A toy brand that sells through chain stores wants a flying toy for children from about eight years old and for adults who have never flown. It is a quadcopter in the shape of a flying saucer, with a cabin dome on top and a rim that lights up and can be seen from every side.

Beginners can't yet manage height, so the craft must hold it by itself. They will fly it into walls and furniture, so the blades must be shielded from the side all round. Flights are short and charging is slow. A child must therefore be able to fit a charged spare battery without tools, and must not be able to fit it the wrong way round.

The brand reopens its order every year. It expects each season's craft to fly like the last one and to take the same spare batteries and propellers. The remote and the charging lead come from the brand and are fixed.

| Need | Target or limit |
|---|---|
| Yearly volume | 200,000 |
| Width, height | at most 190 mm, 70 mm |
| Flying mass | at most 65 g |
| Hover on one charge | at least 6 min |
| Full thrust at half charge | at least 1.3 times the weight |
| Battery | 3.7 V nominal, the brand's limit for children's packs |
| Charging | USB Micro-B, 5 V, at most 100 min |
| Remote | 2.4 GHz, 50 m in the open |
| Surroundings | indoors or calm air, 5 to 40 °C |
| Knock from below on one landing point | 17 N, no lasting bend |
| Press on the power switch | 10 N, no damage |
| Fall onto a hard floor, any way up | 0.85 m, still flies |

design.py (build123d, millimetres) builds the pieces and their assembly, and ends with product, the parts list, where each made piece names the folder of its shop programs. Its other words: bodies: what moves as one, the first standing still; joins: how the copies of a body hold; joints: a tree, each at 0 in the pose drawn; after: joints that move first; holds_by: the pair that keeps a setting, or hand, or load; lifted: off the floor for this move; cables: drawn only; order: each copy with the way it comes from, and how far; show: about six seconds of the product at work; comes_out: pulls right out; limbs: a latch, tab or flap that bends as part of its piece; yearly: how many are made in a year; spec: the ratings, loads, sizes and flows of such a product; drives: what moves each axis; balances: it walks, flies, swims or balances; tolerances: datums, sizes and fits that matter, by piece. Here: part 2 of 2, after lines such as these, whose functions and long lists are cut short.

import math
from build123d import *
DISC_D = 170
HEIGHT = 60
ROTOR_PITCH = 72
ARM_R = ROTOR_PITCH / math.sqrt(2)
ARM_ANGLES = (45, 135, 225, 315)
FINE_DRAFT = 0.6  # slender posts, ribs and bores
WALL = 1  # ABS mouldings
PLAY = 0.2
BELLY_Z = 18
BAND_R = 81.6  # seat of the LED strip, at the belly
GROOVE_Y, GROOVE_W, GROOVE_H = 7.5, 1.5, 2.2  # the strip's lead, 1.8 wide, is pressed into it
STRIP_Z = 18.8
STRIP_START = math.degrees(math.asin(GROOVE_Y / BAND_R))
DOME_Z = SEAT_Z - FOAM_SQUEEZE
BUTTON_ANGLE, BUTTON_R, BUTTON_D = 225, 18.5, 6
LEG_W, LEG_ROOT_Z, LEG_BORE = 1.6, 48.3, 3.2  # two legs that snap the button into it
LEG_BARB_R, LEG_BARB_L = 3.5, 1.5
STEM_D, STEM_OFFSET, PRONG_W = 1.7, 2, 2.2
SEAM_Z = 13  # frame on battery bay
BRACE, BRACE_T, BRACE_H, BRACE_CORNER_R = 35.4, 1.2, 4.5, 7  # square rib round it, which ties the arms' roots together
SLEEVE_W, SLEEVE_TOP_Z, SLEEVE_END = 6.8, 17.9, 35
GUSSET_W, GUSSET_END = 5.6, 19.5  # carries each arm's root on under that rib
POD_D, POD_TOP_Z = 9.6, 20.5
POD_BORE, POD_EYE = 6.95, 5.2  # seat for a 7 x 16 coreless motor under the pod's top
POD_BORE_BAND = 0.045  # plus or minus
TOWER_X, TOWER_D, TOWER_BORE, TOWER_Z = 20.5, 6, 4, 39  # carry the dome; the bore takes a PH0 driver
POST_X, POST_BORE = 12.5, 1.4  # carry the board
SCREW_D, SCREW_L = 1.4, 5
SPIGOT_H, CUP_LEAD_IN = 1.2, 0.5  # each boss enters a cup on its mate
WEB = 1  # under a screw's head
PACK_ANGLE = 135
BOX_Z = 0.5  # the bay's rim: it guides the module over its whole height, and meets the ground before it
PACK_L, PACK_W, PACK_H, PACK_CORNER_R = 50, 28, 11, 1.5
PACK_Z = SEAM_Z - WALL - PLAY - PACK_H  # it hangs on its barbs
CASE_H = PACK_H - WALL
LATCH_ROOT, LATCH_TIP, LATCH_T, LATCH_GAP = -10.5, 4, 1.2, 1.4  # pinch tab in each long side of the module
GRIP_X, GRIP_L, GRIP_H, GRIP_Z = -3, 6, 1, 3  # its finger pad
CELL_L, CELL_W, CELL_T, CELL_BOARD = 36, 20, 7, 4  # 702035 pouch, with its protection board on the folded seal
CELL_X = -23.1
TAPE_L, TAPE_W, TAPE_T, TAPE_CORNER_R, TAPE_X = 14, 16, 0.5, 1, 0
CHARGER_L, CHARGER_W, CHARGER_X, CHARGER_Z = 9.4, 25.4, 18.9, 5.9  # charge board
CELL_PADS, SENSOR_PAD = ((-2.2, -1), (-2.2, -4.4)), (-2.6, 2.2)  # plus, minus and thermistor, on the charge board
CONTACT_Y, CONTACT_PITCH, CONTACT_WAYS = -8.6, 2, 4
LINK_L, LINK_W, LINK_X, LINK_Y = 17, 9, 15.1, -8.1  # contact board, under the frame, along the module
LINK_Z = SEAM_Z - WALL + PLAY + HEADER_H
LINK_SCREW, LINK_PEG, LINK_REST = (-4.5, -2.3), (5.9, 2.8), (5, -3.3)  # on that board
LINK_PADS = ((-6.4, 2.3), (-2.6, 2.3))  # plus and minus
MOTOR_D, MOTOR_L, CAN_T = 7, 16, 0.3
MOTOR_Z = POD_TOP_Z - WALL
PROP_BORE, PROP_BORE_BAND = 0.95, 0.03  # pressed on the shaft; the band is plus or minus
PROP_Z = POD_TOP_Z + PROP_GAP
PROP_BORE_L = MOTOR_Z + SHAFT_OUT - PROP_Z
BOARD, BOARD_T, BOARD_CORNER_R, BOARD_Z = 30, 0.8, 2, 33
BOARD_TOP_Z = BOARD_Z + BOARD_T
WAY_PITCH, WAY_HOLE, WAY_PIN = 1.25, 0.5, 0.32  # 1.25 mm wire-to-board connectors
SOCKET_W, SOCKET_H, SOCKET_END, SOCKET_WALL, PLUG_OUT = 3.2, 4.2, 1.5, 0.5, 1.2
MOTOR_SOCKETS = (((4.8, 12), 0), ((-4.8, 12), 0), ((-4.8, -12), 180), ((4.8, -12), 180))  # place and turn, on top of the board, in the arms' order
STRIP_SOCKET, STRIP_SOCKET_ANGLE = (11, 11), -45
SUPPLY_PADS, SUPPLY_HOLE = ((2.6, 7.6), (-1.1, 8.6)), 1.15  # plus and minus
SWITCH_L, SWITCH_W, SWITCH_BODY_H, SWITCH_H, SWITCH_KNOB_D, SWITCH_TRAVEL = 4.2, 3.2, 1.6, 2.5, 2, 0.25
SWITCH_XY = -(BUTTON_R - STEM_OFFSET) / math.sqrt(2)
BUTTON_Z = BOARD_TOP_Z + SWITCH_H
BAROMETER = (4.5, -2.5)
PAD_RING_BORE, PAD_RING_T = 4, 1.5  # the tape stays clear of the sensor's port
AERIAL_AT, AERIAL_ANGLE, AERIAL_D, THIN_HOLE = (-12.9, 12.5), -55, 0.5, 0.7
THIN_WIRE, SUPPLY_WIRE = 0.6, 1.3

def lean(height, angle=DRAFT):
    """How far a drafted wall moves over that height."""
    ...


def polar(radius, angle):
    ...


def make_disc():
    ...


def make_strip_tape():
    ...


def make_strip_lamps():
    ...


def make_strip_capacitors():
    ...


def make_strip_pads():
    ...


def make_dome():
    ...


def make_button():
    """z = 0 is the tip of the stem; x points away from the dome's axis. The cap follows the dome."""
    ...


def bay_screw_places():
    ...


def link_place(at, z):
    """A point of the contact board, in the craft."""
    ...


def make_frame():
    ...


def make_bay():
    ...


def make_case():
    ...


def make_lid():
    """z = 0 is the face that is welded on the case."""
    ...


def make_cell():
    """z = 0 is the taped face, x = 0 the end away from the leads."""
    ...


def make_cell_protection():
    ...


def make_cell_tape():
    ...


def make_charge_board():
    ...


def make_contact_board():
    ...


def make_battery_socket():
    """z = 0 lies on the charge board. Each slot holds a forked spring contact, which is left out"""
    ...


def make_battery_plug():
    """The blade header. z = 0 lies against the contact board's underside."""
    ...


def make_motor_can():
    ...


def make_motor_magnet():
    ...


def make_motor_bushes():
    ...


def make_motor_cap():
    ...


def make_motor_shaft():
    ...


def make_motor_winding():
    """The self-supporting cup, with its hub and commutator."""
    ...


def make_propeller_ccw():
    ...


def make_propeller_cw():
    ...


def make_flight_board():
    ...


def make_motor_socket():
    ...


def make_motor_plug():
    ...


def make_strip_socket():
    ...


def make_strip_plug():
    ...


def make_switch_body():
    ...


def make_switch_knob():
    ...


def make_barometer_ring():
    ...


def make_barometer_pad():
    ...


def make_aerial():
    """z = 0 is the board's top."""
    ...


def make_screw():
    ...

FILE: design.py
# ---------------------------------------------------------------- places
OVER = Rot(180, 0, 0)
ARMS = [Rot(0, 0, angle) for angle in ARM_ANGLES]
MOTORS = [arm * Pos(ARM_R, 0, MOTOR_Z) for arm in ARMS]
PROPS = [arm * Pos(ARM_R, 0, PROP_Z) * Rot(0, 0, 90) for arm in ARMS]
STRIP = Pos(0, 0, STRIP_Z) * Rot(0, 0, STRIP_START)
PACK = Pos(0, 0, PACK_Z) * Rot(0, 0, PACK_ANGLE)
CELL = PACK * Pos(CELL_X, 0, WALL + TAPE_T)
CHARGER = PACK * Pos(CHARGER_X, 0, CHARGER_Z)
BAY = Pos(0, 0, SEAM_Z) * Rot(0, 0, PACK_ANGLE)
LINK = link_place((0, 0), LINK_Z)
MOTOR_PLUGS = [Pos(*at, BOARD_TOP_Z) * Rot(0, 0, angle) for at, angle in MOTOR_SOCKETS]
STRIP_PLUG = Pos(*STRIP_SOCKET, BOARD_TOP_Z) * Rot(0, 0, STRIP_SOCKET_ANGLE)
BUTTON = Rot(0, 0, BUTTON_ANGLE) * Pos(BUTTON_R, 0, BUTTON_Z)
SWITCH = Pos(SWITCH_XY, SWITCH_XY, BOARD_TOP_Z)

if __name__ == "__main__":
    can, magnet, bushes, cap = make_motor_can(), make_motor_magnet(), make_motor_bushes(), make_motor_cap()
    shaft, winding = make_motor_shaft(), make_motor_winding()
    ccw, cw = make_propeller_ccw(), make_propeller_cw()
    socket, plug, screw = make_motor_socket(), make_motor_plug(), make_screw()
    assembly = Compound(children=[
        Location() * make_frame(),  # Frame-1
        Location() * make_disc(),  # Disc-1
        Pos(0, 0, DOME_Z) * make_dome(),  # Dome-1
        BUTTON * make_button(),  # Power button-1
        BAY * make_bay(),  # Battery bay-1
        STRIP * make_strip_tape(),  # LED strip tape-1
        STRIP * make_strip_lamps(),  # LED strip lamps-1
        STRIP * make_strip_capacitors(),  # LED strip capacitors-1
        STRIP * make_strip_pads(),  # LED strip pads-1
        *[place * can for place in MOTORS],  # Motor can
        *[place * magnet for place in MOTORS],  # Motor magnet
        *[place * bushes for place in MOTORS],  # Motor bushes
        *[place * cap for place in MOTORS],  # Motor brush cap
        *[place * shaft for place in MOTORS],  # Motor shaft
        *[place * winding for place in MOTORS],  # Motor winding
        *[place * ccw for place in PROPS[0::2]],  # Propeller CCW
        *[place * cw for place in PROPS[1::2]],  # Propeller CW
        Pos(0, 0, BOARD_Z) * make_flight_board(),  # Flight board-1
        *[place * socket for place in MOTOR_PLUGS],  # Motor socket
        *[place * plug for place in MOTOR_PLUGS],  # Motor plug
        STRIP_PLUG * make_strip_socket(),  # Strip socket-1
        STRIP_PLUG * make_strip_plug(),  # Strip plug-1
        SWITCH * make_switch_body(),  # Switch body-1
        SWITCH * make_switch_knob(),  # Switch knob-1
        Pos(*BAROMETER, BOARD_TOP_Z) * make_barometer_ring(),  # Barometer ring-1
        Pos(*BAROMETER, BOARD_TOP_Z + PAD_RING_T) * make_barometer_pad(),  # Barometer pad-1
        Pos(*AERIAL_AT, BOARD_TOP_Z) * Rot(0, 0, AERIAL_ANGLE) * make_aerial(),  # Aerial-1
        LINK * make_contact_board(),  # Contact board-1
        LINK * Pos(CHARGER_X - LINK_X, CONTACT_Y - LINK_Y) * make_battery_plug(),  # Battery plug-1
        PACK * make_case(),  # Battery case-1
        PACK * Pos(0, 0, CASE_H) * make_lid(),  # Battery lid-1
        PACK * Pos(TAPE_X, 0, WALL) * make_cell_tape(),  # Cell tape-1
        CELL * make_cell(),  # Cell-1
        CELL * make_cell_protection(),  # Cell protection-1
        CHARGER * make_charge_board(),  # Charge board-1
        CHARGER * Pos(0, CONTACT_Y, BOARD_T) * make_battery_socket(),  # Battery socket-1
        *[Pos(x, 0, BOARD_TOP_Z) * screw for x in (POST_X, -POST_X)],  # Board screw
        LINK * Pos(*LINK_SCREW) * OVER * screw,  # Contact screw-1
        *[Pos(x, 0, TOWER_Z - WEB) * OVER * screw for x in (TOWER_X, -TOWER_X)],  # Dome screw
        *[Pos(at.X, at.Y, SEAM_Z - SPIGOT_H - WEB) * OVER * screw for at in bay_screw_places()],  # Bay screw
    ])


# ---------------------------------------------------------------- wiring
def way(body, place, *steps):
    """Points of a lead, each with its heading, given in that place's coordinates."""
    turn = Location((0, 0, 0), place.orientation)
    return [[body, [round(v, 2) for v in (place * Pos(*at)).position], [round(v, 3) for v in (turn * Pos(*heading)).position.normalized()]] for at, heading in steps]


RISING, FALLING, INWARD, OUTWARD = (0, 0, 1), (0, 0, -1), (-1, 0, 0), (1, 0, 0)
LEAD_Z = 13.8  # in the arms
SUPPLY_BEND_R, SUPPLY_LOOP = 4.2, 12


def motor_lead(k, pole):
    """From the brush cap, up the pod's duct, along the arm, through the hatch, round the board's edge and down into the plug. Pole 0 is plus: way 1 of every plug."""
    side = 2 * pole - 1
    y, duct, cap = -side * THIN_WIRE / 2, ARM_R - POD_D / 2 - THIN_WIRE, MOTOR_Z - MOTOR_L
    bend = (ARM_R - duct) / 2
    x, top, loop = side * WAY_PITCH / 2, SOCKET_H + PLUG_OUT, 2.2
    return (way("frame", ARMS[k], ((ARM_R, -side * WAY_PITCH, cap), FALLING), ((ARM_R - bend, 2 * y, cap - bend), INWARD), ((duct, y, cap), RISING),
                ((duct, y, LEAD_Z - 2), RISING), ((duct - 2, y, LEAD_Z), INWARD), ((SLEEVE_END, y, LEAD_Z), INWARD), ((GUSSET_END, y, LEAD_Z), INWARD),
                ((GUSSET_END - 4, 2 * y, LEAD_Z + 4), RISING))
            + way("frame", MOTOR_PLUGS[k], ((x, 2 * loop, -3), RISING), ((x, 2 * loop, top + 2), RISING), ((x, loop, top + 2 + loop), (0, -1, 0)),
                  ((x, 0, top + 2), FALLING), ((x, 0, top), FALLING)))


def strip_lead(k):
    """From the strip's first pads, along the groove, up the board's room, over into the plug."""
    y, z, x = GROOVE_Y - k * THIN_WIRE, BELLY_Z + 1.4, BRACE / 2 + 1
    pin = (STRIP_PLUG * Pos(k * WAY_PITCH, 0, SOCKET_H + PLUG_OUT)).position
    bend = (BOARD / 2 + 1 - pin.X) / 2
    return way("frame", Location(), ((math.sqrt(BAND_R**2 - y**2), y, z), INWARD), ((SLEEVE_END, y, z), INWARD), ((x + 2.2, y, z), INWARD), ((x, y, z + 2.2), RISING),
               ((x, y, BELLY_Z + BRACE_H + 1), RISING), ((pin.X + 2 * bend, pin.Y, BOARD_Z), RISING), ((pin.X + 2 * bend, pin.Y, pin.Z + 1), RISING),
               ((pin.X + bend, pin.Y, pin.Z + 1 + bend), INWARD), ((pin.X, pin.Y, pin.Z + 1), FALLING), (tuple(pin), FALLING))


def supply_lead(k):
    """From the contact board to the flight board, with a loop of slack in the room between them."""
    (x0, y0, z0), (x1, y1), r = link_place(LINK_PADS[k], LINK_Z + BOARD_T).position, SUPPLY_PADS[k], SUPPLY_BEND_R
    back, forth = (0, -1, 0), (0, 1, 0)
    return way("frame", Location(), ((x0, y0, z0), RISING), ((x0, y0 - r, z0 + r), back), ((x0, y1 - SUPPLY_LOOP, z0 + r), back),
               (((x0 + x1) / 2, y1 - SUPPLY_LOOP - r, z0 + 2 * r), RISING), ((x1, y1 - SUPPLY_LOOP, z0 + 3 * r), forth), ((x1, y1 - r, z0 + 3 * r), forth),
               ((x1, y1, z0 + 4 * r), RISING), ((x1, y1, BOARD_Z), RISING))


def cell_lead(x, y):
    """From the protection board up into the charge board."""
    return way("battery", PACK, ((CELL_X + CELL_L, y, CHARGER_Z - 3.8), OUTWARD), ((CHARGER_X + x, y, CHARGER_Z), RISING))


def latch(name, side):
    """One pinch tab of the module; it bends inward."""
    low, high = sorted((side * (PACK_W / 2 - LATCH_T - LATCH_GAP / 2), side * (PACK_W / 2 + GRIP_H + 0.1)))
    return {"name": name, "of": "Battery case-1", "box": [[LATCH_ROOT + 0.5, low, -0.1], [LATCH_TIP + LATCH_GAP / 2, high, CASE_H + 0.1]],
            "at": list((PACK * Pos(LATCH_ROOT + 0.5, side * (PACK_W - LATCH_T) / 2, CASE_H / 2)).position), "axis": [0, 0, -side], "range": [0, 5.6]}


def button_leg(name, side):
    """One snap leg of the power button; it bends inward."""
    low, high = sorted((side * (PRONG_W + LEG_BORE) / 4, side * (LEG_BARB_R + 0.1)))
    x = (LEG_W + PLAY) / 2
    return {"name": name, "of": "Power button-1", "box": [[-x, low, 0], [x, high, LEG_ROOT_Z - BUTTON_Z - 0.1]],
            "at": list((BUTTON * Pos(0, side * (LEG_BORE + BUTTON_D) / 4, LEG_ROOT_Z - BUTTON_Z - 0.1)).position),
            "axis": [*polar(-side, BUTTON_ANGLE), 0], "range": [0, 3.8]}


def copies(name, count):
    return [f"{name}-{n + 1}" for n in range(count)]


MOTOR = "coreless motor 7 x 16, shaft 1, 3.7 V, 55000 rpm, 1.5 A"  # sold in two hands, each with its plus lead in way 1 of the plug; drawn as one
LED_STRIP = "addressable RGB LED strip 5 mm wide, 50 LEDs a metre, 3.7 V 1.2 W, self-adhesive"
POUCH = "lithium polymer pouch cell 702035, 3.7 V, 380 mAh, 25C, with protection board and thermistor"
TACT = "tactile switch 4.2 x 3.2 x 2.5, surface mount, 4 N"
SCREW = {"bought": f"TAPPING {SCREW_D}x{SCREW_L}"}
MOTOR_PARTS = ("Motor can", "Motor magnet", "Motor bushes", "Motor brush cap", "Motor shaft", "Motor winding")
ROTORS = ("front right rotor", "front left rotor", "rear left rotor", "rear right rotor")
PROP_COPIES = ("Propeller CCW-1", "Propeller CW-1", "Propeller CCW-2", "Propeller CW-2")
HANDS = (1, -1, 1, -1)
LEAD_COLOURS = {1: ("white", "black"), -1: ("red", "blue")}  # plus, minus
ABOVE, BELOW = [0, 0, 1], [0, 0, -1]

product = {
    "name": "Flying-saucer toy quadcopter",
    "yearly": 200000,
    "pieces": {
        "Frame": {"folder": "frame", "material": "ABS", "finish": "black plastic"},
        "Disc": {"folder": "disc", "material": "foam", "finish": "silver paint"},
        "Dome": {"folder": "dome", "material": "ABS", "finish": "dark grey clear plastic"},  # the transparent grade, tinted
        "Power button": {"folder": "power_button", "material": "ABS", "finish": "black plastic"},
        "Battery bay": {"folder": "battery_bay", "material": "ABS", "finish": "black plastic"},
        "Battery case": {"folder": "battery_case", "material": "ABS", "finish": "black plastic"},
        "Battery lid": {"folder": "battery_lid", "material": "ABS", "finish": "black plastic"},
        "Propeller CCW": {"folder": "propeller_ccw", "material": "PP", "finish": "black plastic"},
        "Propeller CW": {"folder": "propeller_cw", "material": "PP", "finish": "black plastic"},
        "Flight board": {"folder": "flight_board", "material": "FR4", "finish": "green"},
        "Charge board": {"folder": "charge_board", "material": "FR4", "finish": "green"},
        "Contact board": {"folder": "contact_board", "material": "FR4", "finish": "green"},
        "Barometer ring": {"folder": "barometer_ring", "material": "foam", "finish": "white foam"},
        "Barometer pad": {"folder": "barometer_pad", "material": "foam", "finish": "white foam"},
        "Cell tape": {"folder": "cell_tape", "material": "foam", "finish": "white foam"},
        "Aerial": {"folder": "aerial", "material": "copper", "finish": "copper"},
        "LED strip tape": {"bought": LED_STRIP, "material": "polyimide circuit", "finish": "white plastic", "grams": 1.3},
        "LED strip lamps": {"bought": LED_STRIP, "material": "epoxy", "finish": "#fffbe6 plastic", "grams": 0.2},
        "LED strip capacitors": {"bought": LED_STRIP, "material": "ceramic", "finish": "dark grey plastic", "grams": 0.1},
        "LED strip pads": {"bought": LED_STRIP, "material": "copper", "finish": "copper", "grams": 0.1},
        "Motor can": {"bought": MOTOR, "material": "steel, nickel plated", "finish": "nickel", "grams": 0.93},
        "Motor magnet": {"bought": MOTOR, "material": "neodymium magnet", "finish": "steel", "grams": 1.1},
        "Motor bushes": {"bought": MOTOR, "material": "sintered bronze", "finish": "bronze", "grams": 0.04},
        "Motor brush cap": {"bought": MOTOR, "material": "pa6", "finish": "white plastic", "grams": 0.07},
        "Motor shaft": {"bought": MOTOR, "material": "stainless steel", "finish": "steel", "grams": 0.12},
        "Motor winding": {"bought": MOTOR, "material": "copper", "finish": "copper", "grams": 0.39},
        "Motor socket": {"bought": "wire-to-board header 1.25 mm, 2 ways, upright, 1.5 A", "material": "pa6", "finish": "white plastic", "grams": 0.06},
        "Motor plug": {"bought": "crimp plug 1.25 mm, 2 ways, keyed, 1.5 A", "material": "pa6", "finish": "white plastic", "grams": 0.04},
        "Strip socket": {"bought": "wire-to-board header 1.25 mm, 3 ways, upright, 1.5 A", "material": "pa6", "finish": "white plastic", "grams": 0.08},
        "Strip plug": {"bought": "crimp plug 1.25 mm, 3 ways, keyed, 1.5 A", "material": "pa6", "finish": "white plastic", "grams": 0.05},
        "Switch body": {"bought": TACT, "material": "pa6", "finish": "steel", "grams": 0.05},
        "Switch knob": {"bought": TACT, "material": "pom", "finish": "black plastic", "grams": 0.01},
        "Battery plug": {"bought": "battery blade header 2.0 mm, 4 blades 2.4 x 0.5, upright, 4 A a blade", "material": "pa6", "finish": "white plastic", "grams": 0.25},
        "Battery socket": {"bought": "battery blade receptacle 2.0 mm, 4 forked contacts, 4.3 high, 4 A a contact", "material": "pa6", "finish": "black plastic", "grams": 0.25},
        "Cell": {"bought": POUCH, "material": "foil pouch, lithium polymer", "finish": "silver foil", "grams": 8.8},
        "Cell protection": {"bought": POUCH, "material": "circuit board under polyimide tape", "finish": "yellow tape", "grams": 0.5},
        "Board screw": SCREW,
        "Contact screw": SCREW,
        "Dome screw": SCREW,
        "Bay screw": SCREW,
    },
    "bodies": {
        "frame": ["Frame-1"],
        **{rotor: [f"Motor shaft-{k + 1}", f"Motor winding-{k + 1}", PROP_COPIES[k]] for k, rotor in enumerate(ROTORS)},
        "button": ["Power button-1", "Switch knob-1"],  # the plunger only rests on the knob
        "battery": ["Battery case-1", "Battery lid-1", "Cell tape-1", "Cell-1", "Cell protection-1", "Charge board-1", "Battery socket-1"],
    },
    "joins": [
        *[[can, "Frame-1", "press"] for can in copies("Motor can", 4)],
        *[[rear, "Frame-1", "snap"] for rear in (*copies("Motor can", 4), *copies("Motor brush cap", 4))],
        *[[prop, shaft, "press"] for prop, shaft in zip(PROP_COPIES, copies("Motor shaft", 4))],
        *[[socket, "Flight board-1", "solder"] for socket in (*copies("Motor socket", 4), "Strip socket-1", "Switch body-1", "Aerial-1")],
        *[[plug, socket, "press"] for plug, socket in zip(copies("Motor plug", 4), copies("Motor socket", 4))],
        ["Strip plug-1", "Strip socket-1", "press"],
        ["Barometer ring-1", "Flight board-1", "glue"],
        ["Barometer pad-1", "Barometer ring-1", "glue"],
        ["LED strip tape-1", "Disc-1", "glue"],
        *[[f"LED strip {part}-1", "LED strip tape-1", "solder"] for part in ("lamps", "capacitors")],
        ["LED strip pads-1", "LED strip tape-1", "glue"],  # the strip's own laminated copper
        ["Cell tape-1", "Battery case-1", "glue"],
        ["Cell-1", "Cell tape-1", "glue"],
        ["Cell protection-1", "Cell-1", "glue"],  # taped on by the cell's maker
        ["Battery socket-1", "Charge board-1", "solder"],
        ["Battery plug-1", "Contact board-1", "solder"],
        ["Battery lid-1", "Battery case-1", "weld"],  # ultrasonic; the energy director is drawn melted away
    ],
    "joints": [
        *[{"name": rotor, "type": "hinge", "on": "frame", "moves": rotor, "at": list(place.position), "axis": ABOVE} for rotor, place in zip(ROTORS, MOTORS)],
        {"name": "power button", "type": "slide", "on": "frame", "moves": "button", "at": [SWITCH_XY, SWITCH_XY, BUTTON_Z], "axis": BELOW,
         "range": [0, SWITCH_TRAVEL], "holds_by": ["Switch body-1", "Switch knob-1"]},  # it keeps no setting: the switch springs back
        {"name": "battery", "type": "slide", "on": "frame", "moves": "battery", "at": [0, 0, SEAM_Z - WALL], "axis": BELOW, "range": [0, SEAM_Z - WALL - BOX_Z],
         "after": {"left latch": 5.5, "right latch": 5.5}, "comes_out": True, "lifted": True, "holds_by": ["left latch", "Battery bay-1"]},
    ],
    "limbs": [latch("left latch", 1), latch("right latch", -1), button_leg("left leg", 1), button_leg("right leg", -1)],
    # Direct drive, 0.64 mN m an ampere. A rotor hovers on 15 g at 31,000 rpm, 0.54 mN m and 0.9 A. With the cell's sag (0.11 ohm), full throttle
    # gives 25 g at 40,500 rpm and 1.5 A on a full cell, and 22 g at half charge: 1.7 and 1.5 times the weight.
    "drives": [{"joint": rotor, "by": [f"Motor can-{k + 1}", f"Motor shaft-{k + 1}"], "rated": 0.0006, "peak": 0.0009, "speed": 40500 * 6, "brake": False}
               for k, rotor in enumerate(ROTORS)],
    "balances": True,
    # The core pins of the two press fits are lapped to size, and the bores are gauged.
    "tolerances": {
        **{prop: {"features": [{"at": [0, 0, PROP_BORE_L / 2], "d": PROP_BORE, "size": [-PROP_BORE_BAND, PROP_BORE_BAND]}]} for prop in ("Propeller CCW", "Propeller CW")},
        "Frame": {"features": [{"at": [round(v, 2) for v in (*polar(ARM_R, angle), MOTOR_Z / 2)], "d": round(POD_BORE + lean(MOTOR_Z, FINE_DRAFT), 3),
                                "size": [-POD_BORE_BAND, POD_BORE_BAND]} for angle in ARM_ANGLES]},
    },
    # Rails:  VBAT  3.7 V, 6.4 A at most, from the cell through its protection, the blade connector, the contact board and two 1.3 leads to the flight board.
    #         +3V0  3.0 V, 40 mA, from regulator U5: controller U1, radio U2, motion sensor U3, barometer U4, dome lamps.
    #         VLED  3.7 V, 0.3 A, from VBAT through Q5: the rim strip, on three 0.6 leads (supply, data, return) to J5.
    #         VBUS  5 V, 0.3 A, from the module's USB socket to its charger and two lamps. The cell's thermistor, on a third lead, allows charging from 0 to 45 C.
    # Motors: each on two 0.6 leads to J1 to J4, plus on way 1, switched by Q1 to Q4 (5.7 A) with a flyback diode; 1.5 A at full power. No brakes, no encoders.
    #         Shunts R15 to R18 tell U1 each motor's current: over 3 A for 0.1 s is a blocked rotor, and it drops all four gates.
    # Stop:   the power button (SW1, on the board), held for a second, makes U1 drop all four gates; pulling the module opens VBAT.
    "cables": [
        *[{"d": THIN_WIRE, "finish": f"{colour} pvc", "through": motor_lead(k, pole)} for k in range(4) for pole, colour in enumerate(LEAD_COLOURS[HANDS[k]])],
        *[{"d": THIN_WIRE, "finish": f"{colour} pvc", "through": strip_lead(k)} for k, colour in zip((-1, 0, 1), ("red", "green", "black"))],
        *[{"d": SUPPLY_WIRE, "finish": f"{colour} silicone", "through": supply_lead(k)} for k, colour in enumerate(("red", "black"))],
        *[{"d": SUPPLY_WIRE, "finish": f"{colour} silicone", "through": cell_lead(*at)} for at, colour in zip(CELL_PADS, ("red", "black"))],
        {"d": THIN_WIRE, "finish": "yellow pvc", "through": cell_lead(*SENSOR_PAD)},
    ],
    "order": [
        {"put": ["Frame-1"]},
        *[{"put": [f"{part}-{k + 1}" for part in MOTOR_PARTS], "from": BELOW, "travel": 30} for k in range(4)],
        {"group": "flight controller", "steps": [
            {"put": ["Flight board-1"]},
            {"put": ["Switch body-1", "Switch knob-1"], "from": ABOVE, "travel": 10},
            {"put": copies("Motor socket", 4), "from": ABOVE, "travel": 10},
            {"put": ["Strip socket-1", "Aerial-1", "Barometer ring-1"], "from": ABOVE, "travel": 20},
            {"put": ["Barometer pad-1"], "from": ABOVE, "travel": 20}]},
        {"put": ["@flight controller"], "from": ABOVE, "travel": 30},
        {"put": copies("Board screw", 2), "from": ABOVE, "travel": 25},
        {"put": copies("Motor plug", 4), "from": ABOVE, "travel": 5},
        # The contact board hangs through the hatch on its leads, which have 25 of slack, and is screwed to the open underside.
        {"group": "contacts", "steps": [{"put": ["Contact board-1"]}, {"put": ["Battery plug-1"], "from": BELOW, "travel": 10}]},
        {"put": ["@contacts"], "from": BELOW, "travel": 12},
        {"put": ["Contact screw-1"], "from": BELOW, "travel": 25},
        {"group": "saucer", "steps": [
            {"put": ["Disc-1"]},
            {"put": ["LED strip tape-1", "LED strip lamps-1", "LED strip capacitors-1", "LED strip pads-1"],
             "from": BELOW, "travel": 15}]},  # it is wrapped round the band from its reel
        {"put": ["@saucer"], "from": ABOVE, "travel": 45},
        {"put": ["Strip plug-1"], "from": ABOVE, "travel": 20},
        {"put": ["Dome-1"], "from": ABOVE, "travel": 25},
        {"put": copies("Dome screw", 2), "from": BELOW, "travel": 50},
        {"put": ["Power button-1"], "from": ABOVE, "travel": 25},
        {"put": ["Battery bay-1"], "from": BELOW, "travel": 25},
        {"put": copies("Bay screw", 4), "from": BELOW, "travel": 25},
        {"put": list(PROP_COPIES), "from": ABOVE, "travel": 45},
        {"group": "charger", "steps": [{"put": ["Charge board-1"]}, {"put": ["Battery socket-1"], "from": ABOVE, "travel": 10}]},
        {"group": "module", "steps": [
            {"put": ["Battery case-1"]},
            {"put": ["Cell tape-1"], "from": ABOVE, "travel": 15},
            {"put": ["Cell-1", "Cell protection-1"], "from": ABOVE, "travel": 15},
            {"put": ["@charger"], "from": ABOVE, "travel": 15},
            {"put": ["Battery lid-1"], "from": ABOVE, "travel": 10}]},
        {"put": ["@module"], "from": BELOW, "travel": 20},
    ],
    "show": [
        {"move": {"power button": SWITCH_TRAVEL}, "seconds": 0.4},
        {"move": {"power button": 0}, "seconds": 0.3},
        {"light": True, "seconds": 0.8},
        {"move": {rotor: hand * 540 for rotor, hand in zip(ROTORS, HANDS)}, "seconds": 1.5, "steady": True},
        {"move": {rotor: hand * 3600 for rotor, hand in zip(ROTORS, HANDS)}, "seconds": 3, "steady": True},
    ],
    "spec": {"size": [DISC_D, DISC_D, HEIGHT], "grams": 59, "volts": 3.7, "watts": 13, "run_hours": 0.1,
             "loads": [*[{"on": prop, "newtons": 0.25, "way": ABOVE} for prop in PROP_COPIES],  # full thrust
                       {"on": "Frame-1", "newtons": 17, "way": ABOVE, "at": [ROTOR_PITCH / 2, -ROTOR_PITCH / 2, 0]},  # a knock on one foot
                       {"on": "Power button-1", "newtons": 10, "way": BELOW}]},
}
